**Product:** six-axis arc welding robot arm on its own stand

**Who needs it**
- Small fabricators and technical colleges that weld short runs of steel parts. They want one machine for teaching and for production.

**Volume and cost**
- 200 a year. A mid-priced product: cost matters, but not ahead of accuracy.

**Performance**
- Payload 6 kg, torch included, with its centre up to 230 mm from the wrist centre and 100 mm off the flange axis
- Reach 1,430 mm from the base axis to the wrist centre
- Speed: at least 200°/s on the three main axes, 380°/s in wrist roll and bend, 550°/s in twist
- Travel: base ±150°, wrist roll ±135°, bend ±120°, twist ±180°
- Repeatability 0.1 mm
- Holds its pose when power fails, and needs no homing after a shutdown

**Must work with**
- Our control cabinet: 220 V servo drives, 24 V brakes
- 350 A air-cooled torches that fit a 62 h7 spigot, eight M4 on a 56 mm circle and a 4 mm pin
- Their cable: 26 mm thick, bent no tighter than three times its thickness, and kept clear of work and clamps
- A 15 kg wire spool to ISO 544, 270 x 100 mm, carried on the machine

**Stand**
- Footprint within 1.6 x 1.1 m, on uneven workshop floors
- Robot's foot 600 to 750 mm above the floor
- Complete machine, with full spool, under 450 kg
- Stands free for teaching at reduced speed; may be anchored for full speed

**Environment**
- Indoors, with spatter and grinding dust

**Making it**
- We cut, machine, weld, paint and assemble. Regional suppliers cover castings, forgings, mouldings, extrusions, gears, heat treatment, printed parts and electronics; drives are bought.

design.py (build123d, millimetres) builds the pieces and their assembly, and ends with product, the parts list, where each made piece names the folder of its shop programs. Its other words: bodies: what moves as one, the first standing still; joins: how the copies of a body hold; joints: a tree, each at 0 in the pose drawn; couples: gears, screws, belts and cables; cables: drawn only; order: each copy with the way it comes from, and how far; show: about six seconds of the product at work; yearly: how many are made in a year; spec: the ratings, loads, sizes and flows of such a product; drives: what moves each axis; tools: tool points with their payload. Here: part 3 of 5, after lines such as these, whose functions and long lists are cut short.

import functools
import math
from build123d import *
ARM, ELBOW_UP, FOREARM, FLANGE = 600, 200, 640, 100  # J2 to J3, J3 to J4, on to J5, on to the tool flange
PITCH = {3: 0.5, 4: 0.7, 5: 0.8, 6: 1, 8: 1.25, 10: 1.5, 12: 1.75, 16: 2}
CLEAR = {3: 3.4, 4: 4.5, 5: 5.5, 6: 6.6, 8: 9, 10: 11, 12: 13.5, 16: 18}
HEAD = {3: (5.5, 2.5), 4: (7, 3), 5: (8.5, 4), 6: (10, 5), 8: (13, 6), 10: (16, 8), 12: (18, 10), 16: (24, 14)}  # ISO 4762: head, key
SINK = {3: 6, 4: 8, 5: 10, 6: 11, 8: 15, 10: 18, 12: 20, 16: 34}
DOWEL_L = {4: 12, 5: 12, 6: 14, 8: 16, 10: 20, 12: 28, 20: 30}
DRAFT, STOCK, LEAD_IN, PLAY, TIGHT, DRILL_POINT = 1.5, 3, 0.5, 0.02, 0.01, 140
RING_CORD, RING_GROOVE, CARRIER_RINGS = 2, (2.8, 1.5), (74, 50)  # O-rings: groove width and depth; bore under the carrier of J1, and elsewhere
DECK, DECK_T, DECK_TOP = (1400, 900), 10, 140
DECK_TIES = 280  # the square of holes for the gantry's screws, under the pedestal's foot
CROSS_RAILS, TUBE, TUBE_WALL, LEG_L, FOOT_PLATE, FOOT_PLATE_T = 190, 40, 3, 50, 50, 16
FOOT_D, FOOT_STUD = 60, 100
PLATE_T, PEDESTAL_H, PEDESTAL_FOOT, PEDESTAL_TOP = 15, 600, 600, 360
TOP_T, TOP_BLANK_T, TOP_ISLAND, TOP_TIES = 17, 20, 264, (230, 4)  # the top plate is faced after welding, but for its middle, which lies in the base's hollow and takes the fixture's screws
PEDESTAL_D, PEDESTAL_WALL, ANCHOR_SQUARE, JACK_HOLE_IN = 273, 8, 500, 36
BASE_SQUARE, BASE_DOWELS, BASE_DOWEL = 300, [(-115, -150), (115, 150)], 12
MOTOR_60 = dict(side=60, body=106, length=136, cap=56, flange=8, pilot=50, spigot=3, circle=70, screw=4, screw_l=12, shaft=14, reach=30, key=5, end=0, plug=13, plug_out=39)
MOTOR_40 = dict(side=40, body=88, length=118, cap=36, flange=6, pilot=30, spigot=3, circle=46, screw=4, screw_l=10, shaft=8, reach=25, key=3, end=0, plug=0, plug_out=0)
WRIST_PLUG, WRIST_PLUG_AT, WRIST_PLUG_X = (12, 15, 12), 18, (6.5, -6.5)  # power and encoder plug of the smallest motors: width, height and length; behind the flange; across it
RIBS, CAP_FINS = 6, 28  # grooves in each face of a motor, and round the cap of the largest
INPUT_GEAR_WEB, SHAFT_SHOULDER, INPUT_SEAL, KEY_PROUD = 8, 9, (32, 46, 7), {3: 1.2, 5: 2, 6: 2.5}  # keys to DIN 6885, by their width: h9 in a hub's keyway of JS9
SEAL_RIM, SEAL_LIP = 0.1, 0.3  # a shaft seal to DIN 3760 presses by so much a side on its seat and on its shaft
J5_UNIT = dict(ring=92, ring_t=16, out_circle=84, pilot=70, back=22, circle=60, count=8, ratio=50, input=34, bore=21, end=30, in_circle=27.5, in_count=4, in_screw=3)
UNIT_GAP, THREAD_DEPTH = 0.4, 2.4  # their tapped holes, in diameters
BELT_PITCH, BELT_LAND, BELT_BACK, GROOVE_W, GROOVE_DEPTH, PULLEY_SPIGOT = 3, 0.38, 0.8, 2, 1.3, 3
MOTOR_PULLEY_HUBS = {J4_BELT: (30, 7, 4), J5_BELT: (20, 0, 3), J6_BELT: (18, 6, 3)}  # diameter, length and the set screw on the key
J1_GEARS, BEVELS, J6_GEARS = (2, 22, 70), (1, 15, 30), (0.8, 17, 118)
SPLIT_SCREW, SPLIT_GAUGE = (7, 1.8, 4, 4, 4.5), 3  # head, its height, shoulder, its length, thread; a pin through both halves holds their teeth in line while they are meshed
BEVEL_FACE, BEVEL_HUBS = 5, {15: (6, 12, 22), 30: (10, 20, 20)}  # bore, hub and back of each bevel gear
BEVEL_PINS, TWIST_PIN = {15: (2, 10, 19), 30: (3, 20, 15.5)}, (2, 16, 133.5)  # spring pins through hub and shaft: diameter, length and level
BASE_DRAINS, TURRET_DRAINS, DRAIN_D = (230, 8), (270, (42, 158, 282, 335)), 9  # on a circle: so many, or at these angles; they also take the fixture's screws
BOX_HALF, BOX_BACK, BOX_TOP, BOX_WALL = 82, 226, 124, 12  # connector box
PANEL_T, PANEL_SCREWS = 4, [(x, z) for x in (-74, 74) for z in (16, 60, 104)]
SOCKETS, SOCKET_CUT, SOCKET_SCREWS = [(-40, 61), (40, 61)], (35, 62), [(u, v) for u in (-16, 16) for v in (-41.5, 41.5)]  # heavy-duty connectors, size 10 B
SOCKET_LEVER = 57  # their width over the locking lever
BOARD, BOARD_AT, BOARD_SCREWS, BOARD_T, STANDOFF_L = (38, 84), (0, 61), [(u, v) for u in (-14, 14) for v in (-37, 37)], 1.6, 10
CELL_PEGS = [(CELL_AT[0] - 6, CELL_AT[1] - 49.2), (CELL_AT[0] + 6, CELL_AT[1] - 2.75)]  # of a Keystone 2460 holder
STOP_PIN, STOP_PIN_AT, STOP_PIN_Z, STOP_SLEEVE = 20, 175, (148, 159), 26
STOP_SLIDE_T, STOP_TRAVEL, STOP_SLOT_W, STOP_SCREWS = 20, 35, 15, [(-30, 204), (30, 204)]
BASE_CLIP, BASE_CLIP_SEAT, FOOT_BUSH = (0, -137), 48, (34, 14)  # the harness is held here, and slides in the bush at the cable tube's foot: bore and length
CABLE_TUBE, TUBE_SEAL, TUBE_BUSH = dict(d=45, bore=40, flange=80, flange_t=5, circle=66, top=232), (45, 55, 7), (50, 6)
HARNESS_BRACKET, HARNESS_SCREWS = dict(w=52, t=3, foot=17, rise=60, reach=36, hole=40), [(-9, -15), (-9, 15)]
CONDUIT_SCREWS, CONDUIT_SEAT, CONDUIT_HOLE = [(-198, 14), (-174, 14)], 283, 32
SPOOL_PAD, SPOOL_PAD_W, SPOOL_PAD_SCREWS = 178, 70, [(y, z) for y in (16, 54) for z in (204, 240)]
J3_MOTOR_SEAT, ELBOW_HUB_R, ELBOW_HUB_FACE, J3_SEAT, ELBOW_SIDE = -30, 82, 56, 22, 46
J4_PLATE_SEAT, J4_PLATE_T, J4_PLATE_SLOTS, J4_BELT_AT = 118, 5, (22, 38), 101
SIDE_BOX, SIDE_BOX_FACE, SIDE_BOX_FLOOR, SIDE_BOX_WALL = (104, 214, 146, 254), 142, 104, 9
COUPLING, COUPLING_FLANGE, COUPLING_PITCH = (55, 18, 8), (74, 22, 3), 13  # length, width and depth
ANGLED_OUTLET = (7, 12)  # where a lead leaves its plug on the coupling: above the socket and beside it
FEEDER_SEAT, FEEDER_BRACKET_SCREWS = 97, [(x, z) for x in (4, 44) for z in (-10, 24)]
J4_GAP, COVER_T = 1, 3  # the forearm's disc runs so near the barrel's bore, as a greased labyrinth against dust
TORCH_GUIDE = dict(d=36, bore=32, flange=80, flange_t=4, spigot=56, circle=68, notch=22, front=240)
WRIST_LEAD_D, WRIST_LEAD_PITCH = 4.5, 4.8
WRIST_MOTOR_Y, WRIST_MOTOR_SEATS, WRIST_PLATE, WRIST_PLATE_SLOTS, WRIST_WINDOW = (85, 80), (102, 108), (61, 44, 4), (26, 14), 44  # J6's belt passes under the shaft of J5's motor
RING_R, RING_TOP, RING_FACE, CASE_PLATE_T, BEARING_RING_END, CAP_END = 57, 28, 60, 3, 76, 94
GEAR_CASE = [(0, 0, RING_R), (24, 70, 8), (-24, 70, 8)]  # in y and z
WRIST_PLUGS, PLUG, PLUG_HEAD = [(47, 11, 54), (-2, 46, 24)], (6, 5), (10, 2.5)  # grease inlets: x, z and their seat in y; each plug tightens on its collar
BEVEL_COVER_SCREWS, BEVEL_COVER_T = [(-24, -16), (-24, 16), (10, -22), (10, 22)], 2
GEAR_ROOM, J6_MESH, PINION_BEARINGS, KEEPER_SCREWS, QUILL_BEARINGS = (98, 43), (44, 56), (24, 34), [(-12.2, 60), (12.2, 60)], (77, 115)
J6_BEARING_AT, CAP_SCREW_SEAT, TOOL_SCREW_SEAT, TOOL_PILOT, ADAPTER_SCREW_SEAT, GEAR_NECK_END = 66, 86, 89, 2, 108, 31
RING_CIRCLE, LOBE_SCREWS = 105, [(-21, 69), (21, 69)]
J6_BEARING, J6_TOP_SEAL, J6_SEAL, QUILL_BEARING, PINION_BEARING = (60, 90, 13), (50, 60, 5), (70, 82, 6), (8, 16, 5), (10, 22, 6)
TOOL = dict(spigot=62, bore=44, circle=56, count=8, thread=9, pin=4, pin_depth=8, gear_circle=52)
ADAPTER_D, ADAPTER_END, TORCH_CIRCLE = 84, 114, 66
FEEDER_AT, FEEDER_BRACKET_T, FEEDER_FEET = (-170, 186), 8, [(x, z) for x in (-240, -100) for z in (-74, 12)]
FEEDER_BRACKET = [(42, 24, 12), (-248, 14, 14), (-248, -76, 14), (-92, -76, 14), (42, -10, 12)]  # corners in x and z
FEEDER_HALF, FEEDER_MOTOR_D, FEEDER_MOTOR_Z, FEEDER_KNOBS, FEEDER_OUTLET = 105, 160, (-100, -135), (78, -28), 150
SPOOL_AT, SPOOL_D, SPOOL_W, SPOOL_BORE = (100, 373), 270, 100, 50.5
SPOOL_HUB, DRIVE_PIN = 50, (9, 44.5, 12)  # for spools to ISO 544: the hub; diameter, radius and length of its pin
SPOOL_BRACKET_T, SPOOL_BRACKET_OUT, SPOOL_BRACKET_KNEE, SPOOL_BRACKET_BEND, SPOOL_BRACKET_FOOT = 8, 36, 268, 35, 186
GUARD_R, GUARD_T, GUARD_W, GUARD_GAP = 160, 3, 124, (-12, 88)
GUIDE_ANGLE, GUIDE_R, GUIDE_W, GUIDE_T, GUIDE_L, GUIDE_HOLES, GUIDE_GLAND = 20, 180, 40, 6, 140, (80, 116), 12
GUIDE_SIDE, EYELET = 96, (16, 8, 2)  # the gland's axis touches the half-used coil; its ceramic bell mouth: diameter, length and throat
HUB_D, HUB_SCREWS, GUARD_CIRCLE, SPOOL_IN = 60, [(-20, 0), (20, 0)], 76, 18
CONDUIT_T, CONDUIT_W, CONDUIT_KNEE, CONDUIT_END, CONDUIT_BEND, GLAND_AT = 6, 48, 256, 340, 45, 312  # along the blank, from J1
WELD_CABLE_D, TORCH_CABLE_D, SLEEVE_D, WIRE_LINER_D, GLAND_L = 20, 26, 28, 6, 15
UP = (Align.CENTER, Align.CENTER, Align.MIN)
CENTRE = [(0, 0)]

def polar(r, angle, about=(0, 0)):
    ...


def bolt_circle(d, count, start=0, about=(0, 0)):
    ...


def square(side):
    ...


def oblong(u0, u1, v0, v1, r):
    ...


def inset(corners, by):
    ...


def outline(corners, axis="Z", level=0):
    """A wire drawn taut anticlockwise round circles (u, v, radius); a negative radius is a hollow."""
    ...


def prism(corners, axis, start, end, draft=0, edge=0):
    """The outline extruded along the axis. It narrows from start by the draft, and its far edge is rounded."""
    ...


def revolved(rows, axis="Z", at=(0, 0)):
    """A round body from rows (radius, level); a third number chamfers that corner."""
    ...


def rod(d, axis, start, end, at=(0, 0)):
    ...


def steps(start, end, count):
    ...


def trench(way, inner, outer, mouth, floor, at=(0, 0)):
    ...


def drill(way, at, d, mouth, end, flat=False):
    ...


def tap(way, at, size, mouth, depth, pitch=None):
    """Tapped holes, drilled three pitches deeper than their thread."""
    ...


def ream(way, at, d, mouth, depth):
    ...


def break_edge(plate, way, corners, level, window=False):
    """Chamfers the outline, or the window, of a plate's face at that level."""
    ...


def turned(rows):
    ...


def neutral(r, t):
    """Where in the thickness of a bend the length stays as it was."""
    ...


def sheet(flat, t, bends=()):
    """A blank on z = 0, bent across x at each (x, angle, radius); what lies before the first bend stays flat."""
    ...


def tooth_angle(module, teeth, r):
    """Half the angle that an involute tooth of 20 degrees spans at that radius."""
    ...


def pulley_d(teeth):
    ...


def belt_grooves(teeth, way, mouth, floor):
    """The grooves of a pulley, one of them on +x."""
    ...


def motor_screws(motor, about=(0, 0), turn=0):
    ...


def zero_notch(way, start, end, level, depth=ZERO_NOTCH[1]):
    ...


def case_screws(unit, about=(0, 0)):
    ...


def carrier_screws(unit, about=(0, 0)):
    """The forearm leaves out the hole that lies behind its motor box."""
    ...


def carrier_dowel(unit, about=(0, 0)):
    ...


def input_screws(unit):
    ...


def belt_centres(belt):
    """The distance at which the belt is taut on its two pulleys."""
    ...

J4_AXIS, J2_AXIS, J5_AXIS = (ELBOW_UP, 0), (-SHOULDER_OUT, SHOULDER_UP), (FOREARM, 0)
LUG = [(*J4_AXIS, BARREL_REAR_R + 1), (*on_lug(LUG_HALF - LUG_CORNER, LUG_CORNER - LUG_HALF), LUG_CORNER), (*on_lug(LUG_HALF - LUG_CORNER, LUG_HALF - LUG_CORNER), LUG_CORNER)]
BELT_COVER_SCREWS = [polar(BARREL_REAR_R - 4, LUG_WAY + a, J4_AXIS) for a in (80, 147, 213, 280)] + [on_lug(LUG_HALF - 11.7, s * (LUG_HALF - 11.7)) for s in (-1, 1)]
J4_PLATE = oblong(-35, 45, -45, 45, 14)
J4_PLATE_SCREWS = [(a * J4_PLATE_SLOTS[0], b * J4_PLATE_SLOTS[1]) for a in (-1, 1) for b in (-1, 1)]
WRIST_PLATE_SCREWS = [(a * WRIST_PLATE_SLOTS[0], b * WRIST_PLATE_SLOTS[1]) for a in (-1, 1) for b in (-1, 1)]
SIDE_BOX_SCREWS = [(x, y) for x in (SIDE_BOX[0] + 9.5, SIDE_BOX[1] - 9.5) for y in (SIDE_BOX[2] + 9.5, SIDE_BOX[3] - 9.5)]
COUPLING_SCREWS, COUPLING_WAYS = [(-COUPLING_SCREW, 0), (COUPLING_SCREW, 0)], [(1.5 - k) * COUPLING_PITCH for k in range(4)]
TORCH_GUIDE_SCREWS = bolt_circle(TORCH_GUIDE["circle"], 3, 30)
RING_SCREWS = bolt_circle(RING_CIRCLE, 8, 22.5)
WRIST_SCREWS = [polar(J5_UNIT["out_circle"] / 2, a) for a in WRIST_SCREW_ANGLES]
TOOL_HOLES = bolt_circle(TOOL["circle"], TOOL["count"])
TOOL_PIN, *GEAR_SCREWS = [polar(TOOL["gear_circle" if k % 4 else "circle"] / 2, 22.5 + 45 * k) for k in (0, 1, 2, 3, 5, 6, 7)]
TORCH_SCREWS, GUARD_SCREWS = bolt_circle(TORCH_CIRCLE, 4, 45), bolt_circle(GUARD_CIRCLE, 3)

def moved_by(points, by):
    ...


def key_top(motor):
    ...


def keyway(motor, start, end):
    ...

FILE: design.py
def make_tool_flange():
    """Spigot 62 h7, bore 44, eight M4 on 56 and a pin hole of 4 H7."""
    inner, pilot, clamp, spigot = TOOL["bore"] / 2, J6_BEARING[0] / 2 - PLAY / 2, J6_BEARING_AT + J6_BEARING[2], TOOL["spigot"] / 2 - PLAY / 2
    with BuildPart() as flange:
        turned([(inner, clamp - TOOL_PILOT), (pilot, clamp - TOOL_PILOT, LEAD_IN), (pilot, clamp), (J6_SEAL[0] / 2, clamp, 1), (J6_SEAL[0] / 2, CAP_END, LEAD_IN), (spigot, CAP_END), (spigot, FLANGE, 0.3), (inner, FLANGE)])
        drill("+Z", GEAR_SCREWS, SINK[3], FLANGE, TOOL_SCREW_SEAT, flat=True)
        drill("+Z", GEAR_SCREWS, CLEAR[3], TOOL_SCREW_SEAT, clamp - TOOL_PILOT - 1)
        tap("+Z", TOOL_HOLES, 4, FLANGE, TOOL["thread"] + 0.5)
        ream("+Z", [TOOL_PIN], TOOL["pin"], FLANGE, TOOL["pin_depth"])
    return flange.part


def make_torch_adapter():
    inner, spigot, r = TOOL["bore"] / 2, TOOL["spigot"] / 2, ADAPTER_D / 2
    with BuildPart() as adapter:
        turned([(inner, FLANGE), (spigot, FLANGE), (spigot, CAP_END + 2, LEAD_IN), (r, CAP_END + 2, 1), (r, ADAPTER_END, 1), (inner, ADAPTER_END, LEAD_IN)])
        drill("+Z", TOOL_HOLES[::2], SINK[4], ADAPTER_END, ADAPTER_SCREW_SEAT, flat=True)
        drill("+Z", TOOL_HOLES[::2], CLEAR[4], ADAPTER_SCREW_SEAT, FLANGE - 1)
        tap("+Z", TORCH_SCREWS, 5, ADAPTER_END, 10)
        ream("-Z", [TOOL_PIN], TOOL["pin"], FLANGE, 5)
        zero_notch("-Z", (r - 3, 0), (r + 4, 0), CAP_END + 2)
    return adapter.part


# ================================================================ pieces from tube, plate and sheet
def blank(corners, holes=(), windows=()):
    """An outline, less round holes (diameter, places) and windows."""
    with BuildSketch() as flat:
        add(Face(outline(corners)))
        for d, places in holes:
            with Locations(*places):
                Circle(d / 2, mode=Mode.SUBTRACT)
        for window in windows:
            add(Face(outline(window)), mode=Mode.SUBTRACT)
    return flat.sketch


def centred(length, width, r):
    return oblong(-length / 2, length / 2, -width / 2, width / 2, r)


def slots(places, size):
    """Slots along x, by which a motor's plate tightens its belt."""
    return [[(x - 1, y, CLEAR[size] / 2), (x + 1, y, CLEAR[size] / 2)] for x, y in places]

def tap_through(places, size, t, pitch=None):
    tap("+Z", places, size, t, t + 2 * (pitch or PITCH[size]), pitch)


def box_tube(length):
    with BuildPart() as tube:
        with BuildSketch():
            RectangleRounded(TUBE, TUBE, 2 * TUBE_WALL)
            RectangleRounded(TUBE - 2 * TUBE_WALL, TUBE - 2 * TUBE_WALL, TUBE_WALL, mode=Mode.SUBTRACT)
        extrude(amount=length)
        if length > LEG_L:  # vents a rail for welding
            drill("+X", [(0, TUBE)], 5, TUBE / 2, TUBE / 2 - TUBE_WALL - 1)
    return tube.part


def make_leg():
    return box_tube(LEG_L)


def make_long_rail():
    return box_tube(DECK[0] - 2 * TUBE)


def make_cross_rail():
    return box_tube(DECK[1] - 2 * TUBE)


def make_foot_plate():
    with BuildPart() as plate:
        sheet(blank(centred(FOOT_PLATE, FOOT_PLATE, 5)), FOOT_PLATE_T)
        tap_through(CENTRE, 16, FOOT_PLATE_T)
    return plate.part


def make_deck():
    corners = centred(*DECK, 5)
    with BuildPart() as deck:
        sheet(blank(corners, [(CLEAR[16], square(ANCHOR_SQUARE)), (CLEAR[8], square(DECK_TIES))]), DECK_T)
        break_edge(deck, "+Z", corners, DECK_T)
        break_edge(deck, "-Z", corners, 0)
    return deck.part


def make_pedestal_foot():
    corners = centred(PEDESTAL_FOOT, PEDESTAL_FOOT, 20)
    with BuildPart() as foot:
        sheet(blank(corners, [(CLEAR[16], square(ANCHOR_SQUARE))]), PLATE_T)
        tap_through([(x, y - math.copysign(JACK_HOLE_IN, y)) for x, y in square(ANCHOR_SQUARE)], 10, PLATE_T)  # for jacking screws
        break_edge(foot, "+Z", corners, PLATE_T)
    return foot.part


def make_pedestal_tube():
    with BuildPart() as tube:
        with BuildSketch():
            Circle(PEDESTAL_D / 2)
            Circle(PEDESTAL_D / 2 - PEDESTAL_WALL, mode=Mode.SUBTRACT)
        extrude(amount=PEDESTAL_H - PLATE_T - TOP_T)
    return tube.part


def make_pedestal_top():
    corners = centred(PEDESTAL_TOP, PEDESTAL_TOP, 15)
    with BuildPart() as top:
        sheet(blank(corners, [(CLEAR[16], square(BASE_SQUARE)), (PEDESTAL_D - 73, CENTRE)]), TOP_BLANK_T)
        drill("+Z", bolt_circle(*TOP_TIES), DRAIN_D, TOP_BLANK_T, -1)
        drill("+Z", BASE_DOWELS, DRAIN_D, TOP_BLANK_T, -1)  # to knock the dowels out through
        trench("+Z", TOP_ISLAND, 2 * PEDESTAL_TOP, TOP_BLANK_T, TOP_T)
        ream("+Z", BASE_DOWELS, BASE_DOWEL, TOP_T, DOWEL_L[BASE_DOWEL] / 2 + 0.5)
        break_edge(top, "+Z", corners, TOP_T)
        break_edge(top, "-Z", corners, 0)
    return top.part


def make_stop_slide():
    """In the base's x and y."""
    (x, y), r = STOP_SCREWS[1], STOP_SLOT_W / 2
    end = x + STOP_TRAVEL
    side = [(38, y - 50, -24), (end + 16, y - 16, 10), (end + 16, y + 16, 10)]
    with BuildPart() as slide:
        sheet(blank([(0, STOP_PIN_AT, 16), *side, *((-u, v, radius) for u, v, radius in side[::-1])], windows=[[(-end, y, r), (end, y, r)]]), STOP_SLIDE_T)
        ream("+Z", [(0, STOP_PIN_AT)], STOP_PIN, STOP_SLIDE_T, STOP_SLIDE_T + 1)
    return slide.part


def make_connector_plate():
    """Seen from inside the base, whose z is its y."""
    with BuildPart() as plate:
        sheet(blank(oblong(-BOX_HALF, BOX_HALF, 4, BOX_TOP - 4, 4), [(CLEAR[4], PANEL_SCREWS)], [moved_by(centred(*SOCKET_CUT, 2), at) for at in SOCKETS]), PANEL_T)
        drill("+Z", moved_by(BOARD_SCREWS, BOARD_AT), CLEAR[3], PANEL_T, -1)
        tap_through([p for at in SOCKETS for p in moved_by(SOCKET_SCREWS, at)], 4, PANEL_T)
    return plate.part


def make_battery_board():
    """Keeps the encoders counting while the cabinet is off."""
    with BuildPart() as board:
        extrude(blank(centred(*BOARD, 2), [(3.2, BOARD_SCREWS), (2.6, CELL_PEGS)]), amount=BOARD_T)
    return board.part


def make_conduit_bracket():
    """x runs away from J1, to the robot's right."""
    with BuildPart() as bracket:
        screws = [(-x, 0) for x, _ in CONDUIT_SCREWS]
        sheet(blank(oblong(screws[1][0] - 12, CONDUIT_END, -CONDUIT_W / 2, CONDUIT_W / 2, 4), [(CLEAR[6], screws), (CONDUIT_HOLE + 0.4, [(GLAND_AT, 0)])]), CONDUIT_T, [(CONDUIT_KNEE, -CONDUIT_BEND, CONDUIT_T)])
    return bracket.part


def make_harness_bracket():
    """A step, whose upper leg holds the harness in a grommet."""
    w, t, foot, rise, reach, hole = HARNESS_BRACKET.values()
    arc = math.pi / 2 * (t + neutral(t, t) * t)
    upper = 1.5 * arc + rise - 3 * t
    middle = upper + arc / 2 + reach - 3 * t
    with BuildPart() as bracket:
        sheet(blank(oblong(-foot, middle + w / 2, -w / 2, w / 2, 6), [(CLEAR[5], HARNESS_SCREWS), (hole, [(middle, 0)])]), t, [(arc / 2, 90, t), (upper, -90, t)])
    return bracket.part


def make_roll_motor_plate():
    """x points away from J4."""
    with BuildPart() as plate:
        sheet(blank(J4_PLATE, [(MOTOR_60["pilot"] + 0.4, CENTRE)], slots(J4_PLATE_SCREWS, 4)), J4_PLATE_T)
        tap_through(motor_screws(MOTOR_60), 4, J4_PLATE_T)
    return plate.part


def make_wrist_motor_plate():
    length, width, t = WRIST_PLATE
    with BuildPart() as plate:
        sheet(blank(centred(length, width, 5), [(MOTOR_40["pilot"] + 0.3, CENTRE)]), t)
        tap_through(motor_screws(MOTOR_40), 4, t)
        drill("+Z", WRIST_PLATE_SCREWS, 5, t, -1)  # wide, so that the plate can move 1 mm each way and tighten the belt
    return plate.part


def make_belt_cover():
    """x and y are the elbow's y and z; the notch clears the housing's neck."""
    with BuildPart() as cover:
        sheet(blank(LUG, [(CLEAR[4], BELT_COVER_SCREWS), (TORCH_GUIDE["spigot"], [J4_AXIS])], [oblong(60, FEEDER_SEAT + 6, J3_MOTOR_SEAT, 60, 3)]), COVER_T)
        tap_through(moved_by(TORCH_GUIDE_SCREWS, J4_AXIS), 3, COVER_T)
    return cover.part


def make_junction_cover():
    with BuildPart() as cover:
        sheet(blank(oblong(*SIDE_BOX, 10), [(CLEAR[4], SIDE_BOX_SCREWS)]), COVER_T)
    return cover.part


def make_gear_case_plate():
    with BuildPart() as plate:
        sheet(blank(GEAR_CASE, [(GEAR_ROOM[0] + 0.4, CENTRE)]), CASE_PLATE_T)
        drill("+Z", RING_SCREWS + LOBE_SCREWS, CLEAR[3], CASE_PLATE_T, -1)
    return plate.part


def make_bevel_cover():
    with BuildPart() as cover:
        sheet(blank(oblong(-32, RING_TOP - 2, -26, 26, 9), [(CLEAR[3], BEVEL_COVER_SCREWS)]), BEVEL_COVER_T)
    return cover.part


def make_feeder_bracket():
    """x and y are the elbow's x and z."""
    window = oblong(-214, -126, -58, -4, 14)
    with BuildPart() as bracket:
        sheet(blank(FEEDER_BRACKET, [(CLEAR[8], FEEDER_BRACKET_SCREWS + FEEDER_FEET)], [window]), FEEDER_BRACKET_T)
        for way, level in (("+Z", FEEDER_BRACKET_T), ("-Z", 0)):
            break_edge(bracket, way, FEEDER_BRACKET, level)
            break_edge(bracket, way, window, level, window=True)
    return bracket.part


def joggle():
    """The spool bracket's two bends along its blank, and how much shorter they make it."""
    t, r, angle = SPOOL_BRACKET_T, SPOOL_BRACKET_T + 2, math.radians(SPOOL_BRACKET_BEND)
    arc, slope = angle * (r + neutral(r, t) * t), (SPOOL_BRACKET_OUT - (2 * r + t) * (1 - math.cos(angle))) / math.sin(angle)
    bends = [(SPOOL_BRACKET_KNEE, SPOOL_BRACKET_BEND, r), (SPOOL_BRACKET_KNEE + arc + slope, -SPOOL_BRACKET_BEND, r)]
    return bends, 2 * arc + slope - (2 * r + t) * math.sin(angle) - slope * math.cos(angle)


def make_spool_bracket():
    """x is the turret's z, and y its -y."""
    (bends, shorter), (y, z), rim = joggle(), SPOOL_AT, GUARD_CIRCLE / 2 + 8
    top, foot, side = z + shorter + rim, SPOOL_BRACKET_FOOT, -y - rim
    corners = [(top - 30, -30, 30), (foot + 6, -6, 6), (foot + 6, 6 - SPOOL_PAD_W, 6), (SPOOL_BRACKET_KNEE - 24, side + 12, 12), (top - 30, side + 30, 30)]
    hub = [polar(u, GUIDE_ANGLE - 90, (z + shorter, -y)) for u, _ in HUB_SCREWS]
    with BuildPart() as bracket:
        sheet(blank(corners, [(CLEAR[8], [(v, -u) for u, v in SPOOL_PAD_SCREWS] + hub)]), SPOOL_BRACKET_T, bends)
        tap("+Z", moved_by(GUARD_SCREWS, (z, -y)), 5, SPOOL_BRACKET_OUT + SPOOL_BRACKET_T, SPOOL_BRACKET_T + 2)
    return bracket.part


def make_guide_arm():
    """x runs from the spool's axis the way that the wire leaves."""
    r, end = GUIDE_W / 2, GUIDE_R + GUIDE_L
    corners = [(HUB_SCREWS[0][0] + 6, 0, r), (HUB_SCREWS[1][0] + 6, 0, r), (GUIDE_R - 30, GUIDE_SIDE - r - 12, -12), (end - 5, GUIDE_SIDE - r + 5, 5), (end - 5, GUIDE_SIDE + r - 5, 5), (GUIDE_R - 50, GUIDE_SIDE, r)]
    with BuildPart() as arm:
        holes = [(CLEAR[8], HUB_SCREWS), (GUIDE_GLAND + 0.4, [(GUIDE_R + u, GUIDE_SIDE) for u in GUIDE_HOLES])]
        sheet(blank(corners, holes), GUIDE_T, [(GUIDE_R, 90, GUIDE_T)])
    return arm.part


def make_guard_disc():
    with BuildPart() as disc:
        sheet(blank([(0, 0, GUARD_R + 1)], [(HUB_D + 2, CENTRE), (CLEAR[5], GUARD_SCREWS)]), GUARD_T)
    return disc.part


def make_guard_band():
    """Rolled hot about y; its axis lies GUARD_R above the origin."""
    angle, r = 360 - (GUARD_GAP[1] - GUARD_GAP[0]), GUARD_R - GUARD_T
    length = math.radians(angle) * (r + GUARD_T / 2)
    with BuildPart() as band:
        sheet(blank(oblong(-4, length + 4, 0, GUARD_W, 2)), GUARD_T, [(length / 2, angle, r)])
    return band.part


# ================================================================ bought parts
def hexagon(across, start, end):
    return Solid.extrude(Face(Wire.make_polygon([(*p, start) for p in bolt_circle(across / math.cos(math.pi / 6), 6, 30)])), (0, 0, end - start))


def rods(d, places, start, end, axis="Z"):
    return [rod(d, axis, start, end, p) for p in places]


def make_screw(size, length):
    """ISO 4762."""
    (head, key), tip = HEAD[size], min(0.12 * size, 0.6)
    with BuildPart() as screw:
        add(revolved([(0, -length), (size / 2, -length, tip), (size / 2, 0), (head / 2, 0), (head / 2, size, size / 10), (0, size)]))
        add(hexagon(key, 0.45 * size, size), mode=Mode.SUBTRACT)
    return screw.part


def make_set_screw(size, length):
    """ISO 4026, and plugs like it."""
    with BuildPart() as screw:
        add(revolved([(0, -length), (size / 2, -length, 0.12 * size), (size / 2, 0), (0, 0)]))
        add(hexagon(size / 2, -0.4 * length, 0), mode=Mode.SUBTRACT)
    return screw.part


def make_nut(size, across, height):
    corner, bevel = across / math.sqrt(3), min(across / 12, height / 4)
    with BuildPart() as nut:
        add(hexagon(across, 0, height))
        add(revolved([(size / 2, 0), (corner + 0.1, 0, bevel), (corner + 0.1, height, bevel), (size / 2, height)]), mode=Mode.INTERSECT)
    return nut.part


def make_ring(bore_d, d, height):
    with BuildPart() as ring:
        Cylinder(d / 2, height, align=UP)
        Cylinder(bore_d / 2, height, align=UP, mode=Mode.SUBTRACT)
    return ring.part


def make_dowel(d, length):
    with BuildPart() as dowel:
        add(revolved([(0, 0), (d / 2, 0, d / 10), (d / 2, length, d / 10), (0, length)]))
    return dowel.part


def make_diamond_pin(d, length):
    """Its upper half is relieved along x, toward the round dowel or the pilot, and locates only across that line."""
    relief = Face(Wire.make_polygon([(x, y, length / 2) for x, y in ((0.3 * d, 0), (0, 0.65 * d), (d, 0.65 * d), (d, -0.65 * d), (0, -0.65 * d))]))
    with BuildPart() as pin:
        add([make_dowel(d, length), rod(d + 3 * TIGHT, "Z", d / 10, length / 2)])
        add([Solid.extrude(relief, (0, 0, length)).rotate(Axis.Z, turn) for turn in (0, 180)], mode=Mode.SUBTRACT)
    return pin.part


def make_shoulder_screw():
    """z = 0 lies where its shoulder bears."""
    head, height, d, shoulder, length = SPLIT_SCREW
    with BuildPart() as screw:
        add(revolved([(0, -length), (1.5, -length, 0.4), (1.5, 0), (d / 2, 0), (d / 2, shoulder), (head / 2, shoulder), (head / 2, shoulder + height, 0.3), (0, shoulder + height)]))
        with Locations((0, 0, shoulder + height)):
            Box(head, 0.8, height, mode=Mode.SUBTRACT)
    return screw.part


def make_flange_plug():
    """z = 0 lies on its seat."""
    (size, length), (head, height) = PLUG, PLUG_HEAD
    with BuildPart() as plug:
        add(revolved([(0, -length), (size / 2, -length, 0.6), (size / 2, 0), (head / 2, 0), (head / 2, height, 0.4), (0, height)]))
        add(hexagon(size / 2, -1, height), mode=Mode.SUBTRACT)
    return plug.part


def make_o_ring(bore_d):
    with BuildPart() as ring:
        Torus((bore_d + RING_CORD) / 2, RING_CORD / 2)
    return ring.part


def make_shaft_seal(bore_d, d, width):
    """As it is before fitting: its rim is larger than its seat, and its lip smaller than its shaft."""
    r, rim, back = bore_d / 2 - SEAL_LIP, d / 2 + SEAL_RIM, width / 4
    with BuildPart() as seal:
        add(revolved([(r + 1.5, width), (rim, width), (rim, 0, 0.4), (rim - back, 0), (rim - back, width - back), (r + 2.5, width - back), (r + 2, back), (r, back), (r, back + 1)]))
    return seal.part


def make_bearing_race(bore_d, d, width, outer):
    """One ring of a sealed ball bearing."""
    r, gap = bore_d / 2 + 0.16 * (d - bore_d), 0.05
    with BuildPart() as ring:
        add(revolved([(d / 2, 0, 0.3), (d / 2, width, 0.3), (r + gap, width), (r + gap, 0)] if outer else [(bore_d / 2, 0), (bore_d / 2, width), (r, width), (r, 0)]))
    return ring.part


def make_roller_race(outer):
    (bore_d, d, width), track, roller = J6_BEARING, 37.1, 3.5
    r, middle = track + (0.25 if outer else -0.25), width / 2
    with BuildPart() as ring:
        edge = d / 2 if outer else bore_d / 2
        add(revolved([(edge, 0, 0.6), (edge, width, 0.6), (r, width), (r, middle + roller), (r + roller, middle), (r, middle - roller), (r, 0)]))
    return ring.part


def make_buffer(d, height, floor, size=8):
    with BuildPart() as buffer:
        add(revolved([(CLEAR[size] / 2, 0), (d / 2, 0), (d / 2, height, 3), (SINK[size] / 2, height), (SINK[size] / 2, floor), (CLEAR[size] / 2, floor)]))
    return buffer.part


def make_spring_pin(d, length):
    """ISO 8752, a little larger than the hole that it is driven into."""
    r, wall = d / 2 + TIGHT, d / 5
    with BuildPart() as pin:
        add(revolved([(r - wall, -length), (r, -length, wall / 2), (r, 0, wall / 2), (r - wall, 0)]))
        with Locations((0, -d / 2, -length / 2)):
            Box(0.12 * d, d, length, mode=Mode.SUBTRACT)
    return pin.part


def make_levelling_foot():
    with BuildPart() as foot:
        add(revolved([(0, 0), (FOOT_D / 2, 0, 1), (FOOT_D / 2, 18, 2), (14, 22), (8, 22), (8, FOOT_STUD, 1), (0, FOOT_STUD)]))
        add(hexagon(22, 21, 28))
    return foot.part


def make_standoff():
    with BuildPart() as standoff:
        add(hexagon(5.5, 0, STANDOFF_L))
        Cylinder(1.5, STANDOFF_L, align=UP, mode=Mode.SUBTRACT)
    return standoff.part


def make_socket(pin, rows):
    """Bulkhead housing with its insert and its locking lever; z = 0 lies on the plate."""
    w, h = SOCKET_CUT
    with BuildPart() as socket:
        add([prism(centred(w + 8, h + 31, 3), "Z", 0, 4), prism(centred(w + 8, h + 11, 5), "Z", 0, 28), prism(centred(w - 2, h - 4, 3), "Z", 0, -20)])
        add([prism(centred(w, h + 3, 3), "Z", 14, 28), *rods(CLEAR[4], SOCKET_SCREWS, 0, 4)], mode=Mode.SUBTRACT)
        add(rods(pin, [(x, y) for x in steps(-9, 9, 3) for y in steps(-22, 22, rows - 1)], 13, 24))
        lever, end = SOCKET_LEVER / 2, 5 - h / 2
        add([prism([(0, 14, 6), (end, 44, 4)], "X", s * (lever - 4), s * lever) for s in (-1, 1)] + [rod(7, "X", -lever, lever, (end, 44))])
        add([rod(7, "X", s * (w / 2 + 3), s * lever, (0, 14)) for s in (-1, 1)])
    return socket.part


def make_gland(size, cable, length):
    with BuildPart() as gland:
        add([hexagon(size + 4, 0, 4), revolved([(0, -length), (size / 2, -length, 0.5), (size / 2, 0), (size / 2 + 1, 4), (size / 2 + 1, 0.9 * size, 2), (0, 0.9 * size)])])
        add(rod(cable, "Z", -length, size), mode=Mode.SUBTRACT)
    return gland.part


def make_wire_eyelet():
    """z = 0 lies on the gland's end, and its shank in the gland."""
    (d, length, throat), shank = EYELET, WIRE_LINER_D / 2 + TIGHT
    bell = d / 2 - 1 - throat / 2
    with BuildPart() as eyelet:
        add(revolved([(throat / 2, -length), (shank, -length, LEAD_IN), (shank, 0), (d / 2, 0), (d / 2, length), (throat / 2, length)]))
        fillet(eyelet.faces().sort_by(Axis.Z)[-1].inner_wires()[0].edges(), bell)
    return eyelet.part


def make_grommet(hole, length, lanes, collar=0):
    with BuildPart() as grommet:
        Cylinder(hole / 2 + 0.1, length, align=UP)
        if collar:
            add(rod(hole + 6, "Z", length - collar, length))
        add([rod(d, "Z", 0, length, at) for d, *at in lanes], mode=Mode.SUBTRACT)
    return grommet.part


def make_foot_bush():
    (bore_d, length), r = FOOT_BUSH, CABLE_TUBE["bore"] / 2 + 2 * PLAY
    with BuildPart() as bush:
        add(revolved([(bore_d / 2, -3, 2.5), (r + 4, -3), (r + 4, 0), (r, 0), (r, length, LEAD_IN), (bore_d / 2, length, 1.5)]))
    return bush.part


def make_tube_bush():
    """z = 0 lies on the end of the cable tube."""
    (d, length), inner, grip = TUBE_BUSH, CABLE_TUBE["bore"] / 2, CABLE_TUBE["d"] / 2 - 2 * PLAY
    with BuildPart() as bush:
        add(revolved([(grip, -length, LEAD_IN), (d / 2, -length), (d / 2, length, 1), (inner, length, 3), (inner, 0), (grip, 0)]))
    return bush.part


def make_clip(d, out, band, size=6, apart=0):
    """A P-clip for one cable, or for a row whose outer two lie so far apart: z = 0 lies on its seat, and they run along x."""
    loop = lambda r: prism([(y, d / 2 + band, r) for y in sorted({-out - apart / 2, -out + apart / 2})], "X", -7, 7)
    with BuildPart() as clip:
        add([prism(oblong(-7, 7, -out, size + 1, 3), "Z", 0, band), loop(d / 2 + band)])
        add([loop(d / 2), rod(CLEAR[size], "Z", 0, band)], mode=Mode.SUBTRACT)
    return clip.part


RING_TERMINAL_BARE_HOLE = 5.3  # hole in the palm
RING_TERMINAL_BARE_B = 8.5  # palm width
RING_TERMINAL_BARE_T = 1.7  # palm thickness
RING_TERMINAL_BARE_L = 20  # length overall
RING_TERMINAL_BARE_TUBE = 4.8  # tube diameter
RING_TERMINAL_BARE_INNER = 3.1  # tube bore
RING_TERMINAL_BARE_BARREL = 7  # tube length for the crimp


def make_ring_terminal_bare_lug():
    end = RING_TERMINAL_BARE_L - RING_TERMINAL_BARE_B / 2
    with BuildPart() as lug:
        with BuildSketch():
            Circle(RING_TERMINAL_BARE_B / 2)
            with Locations((RING_TERMINAL_BARE_B / 4, 0)):
                Rectangle(RING_TERMINAL_BARE_B / 2 + 0.2, RING_TERMINAL_BARE_B)
            Circle(RING_TERMINAL_BARE_HOLE / 2, mode=Mode.SUBTRACT)
        extrude(amount=RING_TERMINAL_BARE_T)
        with BuildSketch(Plane.YZ.offset(RING_TERMINAL_BARE_B / 2)):  # the flat palm opens into the tube
            with Locations((0, RING_TERMINAL_BARE_T / 2)):
                RectangleRounded(RING_TERMINAL_BARE_B, RING_TERMINAL_BARE_T, 0.2 * RING_TERMINAL_BARE_T)
        with BuildSketch(Plane.YZ.offset(end - RING_TERMINAL_BARE_BARREL)):
            with Locations((0, RING_TERMINAL_BARE_TUBE / 2)):
                RectangleRounded(RING_TERMINAL_BARE_TUBE, RING_TERMINAL_BARE_TUBE, RING_TERMINAL_BARE_TUBE / 2 - 0.02)  # as good as round
        loft()
        with BuildSketch(Plane.YZ.offset(end - RING_TERMINAL_BARE_BARREL)):
            with Locations((0, RING_TERMINAL_BARE_TUBE / 2)):
                Circle(RING_TERMINAL_BARE_TUBE / 2)
        extrude(amount=RING_TERMINAL_BARE_BARREL)
        with BuildSketch(Plane.YZ.offset(end)):
            with Locations((0, RING_TERMINAL_BARE_TUBE / 2)):
                Circle(RING_TERMINAL_BARE_INNER / 2)
        extrude(amount=-RING_TERMINAL_BARE_BARREL, mode=Mode.SUBTRACT)
        with Locations((end - RING_TERMINAL_BARE_BARREL + 1.3, 0, RING_TERMINAL_BARE_TUBE)):
            Cylinder(0.8, RING_TERMINAL_BARE_TUBE, mode=Mode.SUBTRACT)  # to see that the wire is home
    return lug.part


# ---------------------------------------------------------------- servo motors
def rotor_rows(motor, gap=0):
    side, r, collar = motor["side"], motor["shaft"] / 2 + gap, motor["shaft"] / 2 + 2.5 * bool(motor["end"]) + gap
    front, rear, tail, nose = -motor["flange"] - 6 + gap, -0.6 * motor["body"] - gap, 8 - motor["length"] - gap, SHAFT_SHOULDER if motor["end"] else motor["spigot"] + 1
    return [(0, tail), (0.6 * r, tail), (0.6 * r, rear), (0.22 * side + gap, rear), (0.22 * side + gap, front), (collar, front), (collar, nose), (0, nose)]


def make_motor_ring(motor, start, end):
    """The brake or the encoder round the rotor's tail, between two shares of the motor's length."""
    with BuildPart() as ring:
        add(rod(0.72 * motor["cap"], "Z", -start * motor["length"], -end * motor["length"]))
        add(revolved(rotor_rows(motor, 0.2)), mode=Mode.SUBTRACT)
    return ring.part


BRAKE_SPAN, ENCODER_SPAN = (0.54, 0.68), (0.86, 0.93)


def plug_places(motor):
    """The middle of the power plug and of the encoder plug."""
    return [Vector(0, motor["plug"] / 2 - motor["plug_out"], -z) for z in (motor["body"] - motor["plug"], (motor["body"] + motor["length"]) / 2 - 4)]


def make_motor_case(motor):
    side, body, length, cap, plug, relief = (*(motor[key] for key in ("side", "body", "length", "cap", "plug")), HEAD[motor["screw"]][0] / 2 + 1)
    bell, face = 0.84 * body, -side / 2 - 1.5
    with BuildPart() as case:
        add(prism(centred(side, side, side / 14), "Z", 0, -body, 0, side / 40))
        add([prism([(*p, relief), (2 * p[0], 2 * p[1], side / 2)], "Z", -motor["flange"], -body) for p in motor_screws(motor)], mode=Mode.SUBTRACT)
        flutes = [prism(oblong(0.485 * side, side, y - side / 45, y + side / 45, side / 70), "Z", -motor["flange"] - 6, -bell) for y in steps(-0.2 * side, 0.2 * side, RIBS - 1)]
        add([flute.rotate(Axis.Z, turn) for turn in (0, 90, 180) for flute in flutes], mode=Mode.SUBTRACT)
        add([prism(centred(2 * side, 2 * side, 1), "Z", -z, -z - 0.8) - prism(centred(side - 1.2, side - 1.2, 1), "Z", -z, -z - 0.8) for z in (motor["flange"] + 2, bell + 2)], mode=Mode.SUBTRACT)  # seams
        add([prism(centred(cap, cap, 0.42 * cap), "Z", -body, 8 - length, 0, 2), prism([(0, 0, cap / 2 - 2)], "Z", 8 - length, -length, 0, 2), rod(motor["pilot"] - 2 * PLAY, "Z", 0, motor["spigot"])])
        if cap < 0.8 * side:  # fins on the cap, and the heads of the end bell's tie screws
            add([rod(4, "Z", -body - 8, 20 - length, p) for p in bolt_circle(cap + 1, CAP_FINS) if p[1] > -0.3 * cap], mode=Mode.SUBTRACT)
            add([rod(9, "Z", -body, -body - 6, (u * side, v * side)) for u in (-0.42, 0.42) for v in (-0.24, 0.24)])
        for x, y, z in plug_places(motor) * bool(plug):
            add([rod(0.6 * plug, "Y", 0, y, (x, z)), revolved([(0, -0.7 * plug), (plug / 2, -0.7 * plug, 2), (plug / 2, 0.7 * plug, 2), (0, 0.7 * plug)], "X", (y, z))])
        if not plug:
            add(prism(moved_by(centred(25, WRIST_PLUG[1] + 1, 2), (0, -WRIST_PLUG_AT)), "Y", face, face + 6))
            add([Pos(x, 0, 0) * wrist_plug_body(face, face + 4, 1.5) for x in WRIST_PLUG_X], mode=Mode.SUBTRACT)
        add([revolved(rotor_rows(motor, 0.2)), *rods(CLEAR[motor["screw"]], motor_screws(motor), 0, -motor["flange"])], mode=Mode.SUBTRACT)
        add([rod(0.72 * cap, "Z", -start * length, -end * length) for start, end in (BRAKE_SPAN, ENCODER_SPAN)], mode=Mode.SUBTRACT)
    return case.part


def wrist_plug_body(start, end, by=0):
    return prism(inset(moved_by(centred(*WRIST_PLUG[:2], 3), (0, -WRIST_PLUG_AT)), by), "Y", start, end)


def make_wrist_coupling():
    """A bulkhead with a keyed socket on each side for each of the wrist's leads; y = 0 lies on its seat."""
    (*body, depth), (*flange, t) = COUPLING, COUPLING_FLANGE
    with BuildPart() as coupling:
        add([prism(centred(*body, 3.5), "Y", -depth, 0), prism(centred(*flange, 4), "Y", 0, t)])
        add([Pos(x, 0, WRIST_PLUG_AT) * wrist_plug_body(*ends, 1.5) for x in COUPLING_WAYS for ends in ((-depth, 4 - depth), (t - 4, t))], mode=Mode.SUBTRACT)
        add(rods(CLEAR[3], COUPLING_SCREWS, 0, t, "Y"), mode=Mode.SUBTRACT)
    return coupling.part


def make_wrist_plug():
    """In the frame of its motor, on its middle plane."""
    face = -MOTOR_40["side"] / 2 - 1.5
    with BuildPart() as plug:
        add([wrist_plug_body(face - WRIST_PLUG[2], face), wrist_plug_body(face, face + 4, 1.5 - PLAY)])
    return plug.part


def make_angled_plug():
    """Its lead leaves at the side, toward +z."""
    with BuildPart() as plug:
        add([make_wrist_plug(), rod(WRIST_LEAD_D + 2.5, "Z", -WRIST_PLUG_AT, ANGLED_OUTLET[1] - WRIST_PLUG_AT, (0, -MOTOR_40["side"] / 2 - 1.5 - ANGLED_OUTLET[0]))])
    return plug.part


def make_motor_rotor(motor):
    """Its key looks toward +x."""
    r, reach, key = motor["shaft"] / 2 - PLAY / 4, motor["reach"], motor["key"]
    start = SHAFT_SHOULDER if motor["end"] else motor["spigot"] + 2
    with BuildPart() as rotor:
        add([revolved(rotor_rows(motor)), revolved([(0, 0), (r, 0), (r, reach, LEAD_IN), (0, reach)])])
        add(prism([(0, z, key / 2 - PLAY) for z in (start + key - 1, reach - key + 1)], "X", r - 2, key_top(motor)))
        if motor["end"]:
            add(rod(motor["end"], "Z", reach - THREAD_DEPTH * motor["end"] - 2, reach), mode=Mode.SUBTRACT)
    return rotor.part


def carrier_rows(unit, gap):
    r, rib = unit["carrier"] / 2 + gap, unit["flange_t"] / 2
    return [(r, -unit["below"]), (r, rib - 5 - gap), (r + 5, rib - 5 - gap), (r + 5, rib + 5 + gap), (r, rib + 5 + gap)]


def make_reducer_case(unit):
    pilot, flange, t = unit["pilot"] / 2 - PLAY, unit["flange"] / 2, unit["flange_t"]
    with BuildPart() as case:
        add(revolved([*carrier_rows(unit, UNIT_GAP), (unit["carrier"] / 2 + UNIT_GAP, unit["above"]), (pilot, unit["above"], 1), (pilot, t), (flange, t, LEAD_IN), (flange, 0, LEAD_IN), (pilot, 0), (pilot, -unit["below"], 1)]))
        add(rods(CLEAR[unit["screw"]], case_screws(unit), 0, t), mode=Mode.SUBTRACT)
    return case.part


def make_reducer_carrier(unit):
    face, inner, lip, size = unit["face"], unit["input"] / 2 + UNIT_GAP, unit["bore"] / 2 + UNIT_GAP, unit["out_screw"]
    with BuildPart() as carrier:
        add(revolved([*carrier_rows(unit, 0), (unit["carrier"] / 2, unit["above"]), (unit["carrier"] / 2 - PLAY, unit["above"]), (unit["carrier"] / 2 - PLAY, face, LEAD_IN), (0, face), (0, -unit["below"])]))
        add([rod(2 * inner, "Z", -unit["below"], face - 3), rod(2 * lip, "Z", face - 3, face), rod(2 * inner + 4, "Z", 4 - UNIT_GAP, 8 + UNIT_GAP)], mode=Mode.SUBTRACT)
        add(rods(size, carrier_screws(unit), face - THREAD_DEPTH * size, face) + rods(unit["dowel"], carrier_dowel(unit), face - unit["dowel"] - 2, face), mode=Mode.SUBTRACT)
    return carrier.part


def hollow_input(unit, start, end):
    """The hollow input of a reducer; its tapped end lies at start."""
    r, inner = unit["input"] / 2 - PLAY, unit["bore"] / 2
    with BuildPart() as hub:
        add([revolved([(inner, start), (r, start, LEAD_IN), (r, end), (inner, end)]), revolved([(inner, 4), (r + 2, 4), (r + 2, 8), (inner, 8)])])
        add(rods(unit["in_screw"], input_screws(unit), start, start + math.copysign(3.4 * unit["in_screw"], end - start)), mode=Mode.SUBTRACT)
    return hub.part


def make_reducer_input(unit):
    return hollow_input(unit, -unit["end"], unit["face"] - 3 - UNIT_GAP)


def make_input_gear(unit, motor):
    """It comes with the reducer, and is keyed on the motor's shaft; z = 0 is the motor's flange."""
    r, bore_r, end, hole = unit["input"] / 2, motor["shaft"] / 2, motor["reach"], CLEAR[motor["end"]] / 2
    with BuildPart() as gear:
        add(revolved([(bore_r, SHAFT_SHOULDER, LEAD_IN), (r, SHAFT_SHOULDER, 1), (r, end + INPUT_GEAR_WEB, 1), (hole, end + INPUT_GEAR_WEB), (hole, end), (bore_r, end)]))
        keyway(motor, SHAFT_SHOULDER, end)
    return gear.part


def make_bend_output():
    """z = 0 lies on the wrist."""
    unit, r, inner = J5_UNIT, J5_UNIT["ring"] / 2 - PLAY, J5_UNIT["pilot"] / 2 + UNIT_GAP
    with BuildPart() as output:
        add(revolved([(unit["bore"] / 2, 0), (r, 0, LEAD_IN), (r, unit["ring_t"], LEAD_IN), (inner, unit["ring_t"]), (inner, 12 + UNIT_GAP), (inner + 2, 12 + UNIT_GAP), (inner + 2, 8 - UNIT_GAP), (inner, 8 - UNIT_GAP), (inner, 3), (unit["bore"] / 2, 3)]))
        add(rods(3, WRIST_SCREWS, 0, 8.5), mode=Mode.SUBTRACT)
    return output.part


def make_bend_housing():
    unit, r, inner, foot = J5_UNIT, J5_UNIT["pilot"] / 2 - PLAY, J5_UNIT["input"] / 2 + UNIT_GAP, 3 + UNIT_GAP
    with BuildPart() as housing:
        add(revolved([(inner + 2, foot), (r, foot), (r, 8), (r + 2, 8), (r + 2, 12), (r, 12), (r, unit["back"], LEAD_IN), (inner, unit["back"]), (inner, 8 + UNIT_GAP), (inner + 2, 8 + UNIT_GAP)]))
        add(rods(3, bolt_circle(unit["circle"], unit["count"]), unit["back"] - THREAD_DEPTH * 3, unit["back"]), mode=Mode.SUBTRACT)
    return housing.part


def make_bend_input():
    return hollow_input(J5_UNIT, J5_UNIT["end"], 3 + UNIT_GAP)


# ---------------------------------------------------------------- belts, pulleys and bevel gears
def set_screw_level(belt):
    _, length, _ = MOTOR_PULLEY_HUBS[belt]
    return -(belt[3] / 2 + 1.5 + length / 2) * bool(length)

def make_motor_pulley(belt, motor):
    """z = 0 is the middle of the belt; the hub points to the motor."""
    r, half, (hub, length, size), bore_r = pulley_d(belt[0]) / 2, belt[3] / 2 + 0.5, MOTOR_PULLEY_HUBS[belt], motor["shaft"] / 2
    with BuildPart() as pulley:
        add([rod(2 * r, "Z", -half, half), rod(2 * r + 4, "Z", half, half + 1), rod(2 * r + 4, "Z", -half, -half - 1), rod(hub, "Z", 0, -half - 1 - length)])
        belt_grooves(belt[0], "+Z", half, -half)
        add([rod(2 * bore_r, "Z", -30, 30), rod(size, "X", 0, r + 3, (0, set_screw_level(belt)))], mode=Mode.SUBTRACT)
        keyway(motor, -30, 30)
    return pulley.part


def make_belt(belt, phase=0):
    """The driven pulley is at the origin, the motor's on +x. A tooth lies phase pitches anticlockwise from -x."""
    small, large, centres = *(n * BELT_PITCH / (2 * math.pi) for n in belt[:2]), belt_centres(belt)
    leave = math.acos((large - small) / centres)  # the angle at which the belt leaves each pulley
    wrap, run, length = large * (math.pi - leave), centres * math.sin(leave), belt[2] * BELT_PITCH

    def on(s, out):
        s = (s + length / 2) % length - length / 2
        along = min(max(abs(s) - wrap, 0), run) / run
        angle = math.pi - min(abs(s), wrap) / large - max(abs(s) - wrap - run, 0) / small
        x, y = polar(large + (small - large) * along + out, math.degrees(angle), (centres * along, 0))
        return Vector(x, -math.copysign(y, s), -belt[3] / 2)

    flanks = [(-0.85, -BELT_LAND), (-0.5, -BELT_LAND - 1), (0.5, -BELT_LAND - 1), (0.85, -BELT_LAND)]
    teeth = Wire.make_polygon([on((k + phase) * BELT_PITCH + u, out + 0.03) for k in range(belt[2]) for u, out in flanks])
    with BuildPart() as loop:
        extrude(Face(outline([(0, 0, large + BELT_BACK), (centres, 0, small + BELT_BACK)], "Z", -belt[3] / 2), [teeth]), amount=belt[3], dir=(0, 0, 1))
    return loop.part


def make_bevel(teeth, mate):
    """A straight bevel gear whose cone's apex is the origin; a tooth and the pin's hole lie on +x."""
    module, (bore_d, hub, back), (pin, _, level) = BEVELS[0], BEVEL_HUBS[teeth], BEVEL_PINS[teeth]
    cone, distance = math.atan2(teeth, mate), module * math.hypot(teeth, mate) / 2
    virtual, toe = teeth / math.cos(cone), 1 - BEVEL_FACE / distance
    on = lambda out, share=1: (share * (distance * math.sin(cone) + out * math.cos(cone)), share * (distance * math.cos(cone) - out * math.sin(cone)))
    half = lambda out: math.degrees(math.pi / teeth - tooth_angle(module, virtual, module * virtual / 2 + out) / math.cos(cone))
    heights = [module * h for h in (-1.25, -0.75, -0.5, -0.25, 0, 0.25, 0.5, 0.75, 1.05)]
    flanks = [(h, half(h)) for h in heights] + [(2 * module, half(heights[-1]))]
    gap = lambda share: Wire.make_polygon([(*polar(on(h, share)[0], 180 / teeth + side * angle), on(h, share)[1]) for side in (1, -1) for h, angle in flanks[::side]])
    rim, front = on(-1.5 * module), on(-1.8 * module, toe)
    with BuildPart() as gear:
        add(revolved([(bore_d / 2, front[1]), front, on(module, toe), on(module), rim, (hub / 2, rim[1]), (hub / 2, back, 0.3), (bore_d / 2, back)]))
        space = Solid.make_loft([gap(0.9 * toe), gap(1.05)], ruled=True)
        add([space.rotate(Axis.Z, 360 * k / teeth) for k in range(teeth)] + [rod(pin, "X", -hub, hub, (0, level))], mode=Mode.SUBTRACT)
    return gear.part


# ---------------------------------------------------------------- wire feeder: the elbow's axes, origin 3 below its motor's axis
FEEDER_FLOOR, FEEDER_WIRE = FEEDER_SEAT + FEEDER_BRACKET_T - FEEDER_AT[1], ELBOW_UP - FEEDER_AT[1]
FEEDER_HOLES, FEEDER_SOLE = moved_by(FEEDER_FEET, (-FEEDER_AT[0], 0)), FEEDER_FLOOR + 14
FEEDER_STUDS, FEEDER_MOTOR_STUDS = [(-30, -60), (30, -60)], bolt_circle(120, 4, 45, (0, 3))
KNOB_STUDS = [(s * FEEDER_KNOBS[0], FEEDER_KNOBS[1]) for s in (-1, 1)]
FEEDER_TERMINAL = (36, 22)  # in y and z: the welding conduit comes in from the front, inboard of the lower arm


def make_feeder_base():
    """It insulates the feeder from the arm."""
    with BuildPart() as base:
        add(prism(oblong(-84, 84, -88, 26, 10), "Y", FEEDER_FLOOR, FEEDER_SOLE))
        add(rods(8, FEEDER_HOLES, FEEDER_FLOOR, FEEDER_SOLE, "Y") + rods(6, FEEDER_STUDS, FEEDER_SOLE - 12, FEEDER_SOLE, "Y"), mode=Mode.SUBTRACT)
        add(rods(30, [(-86, -56), (86, -56)], -88, -46))  # gas valve and terminal
        add([rod(26, "Y", -56, -22, (92, -70)), rod(32, "Y", -22, -16, (92, -70)), hexagon(14, -96, -88).moved(Pos(86, -56))])  # the valve's coil, its cap and the gas union
    return base.part


def make_feeder_frame():
    x, z = FEEDER_KNOBS
    with BuildPart() as frame:
        add([revolved([(0, FEEDER_MOTOR_Z[0]), (69, FEEDER_MOTOR_Z[0]), (69, -46, 5), (0, -46)], "Z", (0, 3)), prism(oblong(-FEEDER_HALF, FEEDER_HALF, -30, 42, 12), "Z", -46, -10, 0, 3)])
        add(prism(oblong(-45, 45, FEEDER_SOLE, -24, 3), "Z", -84, -36))  # foot
        add([rod(d, "Z", FEEDER_MOTOR_Z[0], end, polar(69, a, (0, 3))) for a in (25, 155) for d, end in ((9, -84), (6, -80))])  # lugs and screws of the motor's shell
        add([prism(oblong(s * 92 - 13, s * 92 + 13, FEEDER_WIRE - 16, FEEDER_WIRE + 16, 6), "Z", -12, 16, 0, 2) for s in (-1, 1)])  # wire guides
        add(rod(WELD_CABLE_D + 6, "X", FEEDER_HALF - 24, FEEDER_HALF, FEEDER_TERMINAL))
        add([prism([(s * 8 + s * 6, 56, 8), (s * x, 44, 9)], "Z", z - 9, z + 9) for s in (-1, 1)] + [prism([(0, 52, 16)], "Z", -50, z + 12)])  # pressure arms
        add(rods(36, [(u, FEEDER_WIRE + v) for u in (-38, 38) for v in (-18.5, 18.5)], -11, 7))  # rolls
        add(rods(10, KNOB_STUDS, 40, 80, "Y") + rods(22, KNOB_STUDS, 54, 60, "Y") + rods(6, FEEDER_STUDS, FEEDER_SOLE - 9, FEEDER_SOLE, "Y"))
        add([rod(12, "X", s * FEEDER_HALF, s * (FEEDER_HALF - 16), (FEEDER_WIRE, 0)) for s in (-1, 1)] + rods(5, FEEDER_MOTOR_STUDS, FEEDER_MOTOR_Z[0], FEEDER_MOTOR_Z[0] + 13), mode=Mode.SUBTRACT)
    return frame.part


def make_feeder_motor():
    (start, end), r = FEEDER_MOTOR_Z, FEEDER_MOTOR_D / 2
    with BuildPart() as motor:
        add(revolved([(0, start), (r - 6, start), (r - 6, start - 8), (r, start - 8), (r, start - 15, 1), (r - 7, start - 15), (r - 8, end, 7), (36, end), (34, end - 7, 2), (0, end - 7)], "Z", (0, 3)))
        add(rods(17, bolt_circle(76, 2, 20, (0, 3)), end + 2, end - 14) + rods(8, bolt_circle(2 * r - 8, 6, 0, (0, 3)), start - 12, start - 19))  # brush caps and screws
        add(rods(5, FEEDER_MOTOR_STUDS, start, start + 10))
    return motor.part


def make_feeder_knob():
    with BuildPart() as knob:
        add(revolved([(0, 0), (12, 0), (15, 4), (15, 44, 2), (0, 44)]))
        add([*rods(3, bolt_circle(31, 12), 8, 44), rod(10, "Z", 0, 24)], mode=Mode.SUBTRACT)
    return knob.part


def make_feeder_nipple(d, length):
    with BuildPart() as nipple:
        add([hexagon(d + 6, 0, 10), revolved([(0, 0), (d / 2, 0), (d / 2, length, 1), (0, length)]), rod(12, "Z", -12, 0)])
    return nipple.part


# ---------------------------------------------------------------- spool and its braked hub: z = 0 lies on the bracket
HUB_FLANGE_T, HUB_THREAD, HUB_END = 12, 48, SPOOL_IN + SPOOL_W + 12


def spindle_rows(gap):
    return [(0, HUB_FLANGE_T), (10 + gap, HUB_FLANGE_T), (10 + gap, HUB_END - 14 - gap), (17 + gap, HUB_END - 14 - gap), (17 + gap, HUB_END + 4, 2), (0, HUB_END + 4)]


def make_hub_spindle():
    with BuildPart() as spindle:
        add([rod(HUB_D, "Z", 0, HUB_FLANGE_T), revolved(spindle_rows(0))])
        add(rods(8, HUB_SCREWS, 0, HUB_FLANGE_T), mode=Mode.SUBTRACT)
    return spindle.part


def make_hub_sleeve():
    r, end, (pin, out, length) = SPOOL_HUB / 2, SPOOL_IN + SPOOL_W - 4, DRIVE_PIN
    with BuildPart() as sleeve:
        add(revolved([(0, HUB_FLANGE_T), (14, HUB_FLANGE_T), (14, SPOOL_IN - 5), (out + pin, SPOOL_IN - 5), (out + pin, SPOOL_IN), (r, SPOOL_IN), (r, end - 6), (HUB_THREAD / 2, end), (HUB_THREAD / 2, HUB_END, 2), (0, HUB_END)]))
        add(revolved([(0, SPOOL_IN), (pin / 2, SPOOL_IN), (pin / 2, SPOOL_IN + length, 2), (0, SPOOL_IN + length)], "Z", (out, 0)))
        add(revolved(spindle_rows(0.1)), mode=Mode.SUBTRACT)
    return sleeve.part


def make_spool_nut():
    with BuildPart() as nut:
        add(revolved([(HUB_THREAD / 2, 0), (42, 0), (42, 3), (34, 3), (33, 12, 1), (HUB_THREAD / 2, 12)]))
        add(rods(7, bolt_circle(64, 6), 2, 11))
    return nut.part


def make_reel():
    r, wall, rib, barrel = SPOOL_D / 2, 3, 4, 66
    low, high = rib, SPOOL_W - rib
    with BuildPart() as reel:
        add(revolved([(SPOOL_BORE / 2, 0, 1), (54, 0), (54, low), (r - wall, low), (r - wall, 0), (r, 0), (r, low + wall), (barrel, low + wall), (barrel, high - wall), (r, high - wall), (r, SPOOL_W), (r - wall, SPOOL_W),
                      (r - wall, high), (barrel + wall, high), (barrel + wall, SPOOL_W), (barrel - 4, SPOOL_W), (barrel - 4, high - 24), (34, high - 24), (34, SPOOL_W), (SPOOL_BORE / 2, SPOOL_W)]))
        add([Solid.make_box(r - barrel - 2, 2, rib, Plane((barrel + 1, -1, high))).rotate(Axis.Z, 10 * k) for k in range(36)])
        add(rod(DRIVE_PIN[0] + 1, "Z", 0, DRIVE_PIN[2] + 3, (DRIVE_PIN[1], 0)), mode=Mode.SUBTRACT)
    return reel.part


def make_wire_coil():
    with BuildPart() as coil:
        add(revolved([(66, 7), (SPOOL_D / 2 - 10, 7), (SPOOL_D / 2 - 10, SPOOL_W - 7), (66, SPOOL_W - 7)]))
    return coil.part


# ---------------------------------------------------------------- torch: z runs along J6 from the wrist centre, and the neck bends toward -x
TORCH_STATIONS = dict(socket=128, clamp=168, block=187, collar=218, sensor=237, bellows=277, holder=308)


def make_torch_insulator():
    """Keeps the welding current out of the wrist's bearings."""
    end = TORCH_STATIONS["socket"]
    with BuildPart() as disc:
        add(revolved([(17, ADAPTER_END), (38, ADAPTER_END), (38, end, 1), (17, end)]))
        add(rods(CLEAR[5], TORCH_SCREWS, ADAPTER_END, end) + rods(SINK[5], TORCH_SCREWS, end - 2, end + 1), mode=Mode.SUBTRACT)
    return disc.part


def make_torch_mount():
    with BuildPart() as mount:
        add(prism(oblong(-36, -25, -17, 17, 2), "Z", TORCH_STATIONS["socket"], TORCH_STATIONS["collar"]))
    return mount.part


def make_torch_socket():
    """The end of the torch cable, with the sensor's plug."""
    at = TORCH_STATIONS
    with BuildPart() as socket:
        add([revolved([(0, ADAPTER_END + 4), (17, ADAPTER_END + 4), (17, at["socket"]), (19, at["socket"]), (19, at["clamp"] - 14), (14, at["clamp"] - 10), (14, at["clamp"]), (0, at["clamp"])]),
             prism(oblong(-6, 14, 10, 30, 3), "Z", at["socket"] + 14, at["clamp"] - 14)])
        add([prism(oblong(10, 21, -16, 17, 2), "Z", at["clamp"] - 16, at["clamp"] - 12), *rods(7, [(y, at["clamp"] - 18) for y in (-9, 5)], 12, 24, "X")])  # cable clamp and its screws
    return socket.part


def make_torch_clamp(start, end):
    with BuildPart() as clamp:
        add([revolved([(0, start), (17, start, 1), (17, end, 1), (0, end)]), prism(oblong(-7, 7, -25, -10, 2), "Z", start + 3, end - 3), rod(10, "X", 6, 12, (-19, (start + end) / 2))])
    return clamp.part


def make_torch_block():
    at = TORCH_STATIONS
    with BuildPart() as block:
        add(prism(oblong(-25, 26, -24, 24, 16), "Z", at["block"], at["collar"], 0, 1))
        add(rod(13, "X", 20, 26, (-8, (at["block"] + at["collar"]) / 2)), mode=Mode.SUBTRACT)
        add(rod(10, "X", 20, 24, (-8, (at["block"] + at["collar"]) / 2)))  # the clamp screw's head
    return block.part


def make_shock_sensor():
    at = TORCH_STATIONS
    with BuildPart() as sensor:
        add([revolved([(0, at["sensor"]), (22, at["sensor"], 2), (22, at["bellows"], 1), (0, at["bellows"])]), prism(oblong(10, 26, -4, 16, 2), "Z", at["sensor"] + 4, at["bellows"] - 8)])
    return sensor.part


def make_bellows():
    start, end = TORCH_STATIONS["bellows"], TORCH_STATIONS["holder"]
    with BuildPart() as bellows:
        add(revolved([(0, start), *((21 if k % 4 in (1, 2) else 14, z) for k, z in enumerate(steps(start, end, 11))), (0, end)]))
    return bellows.part
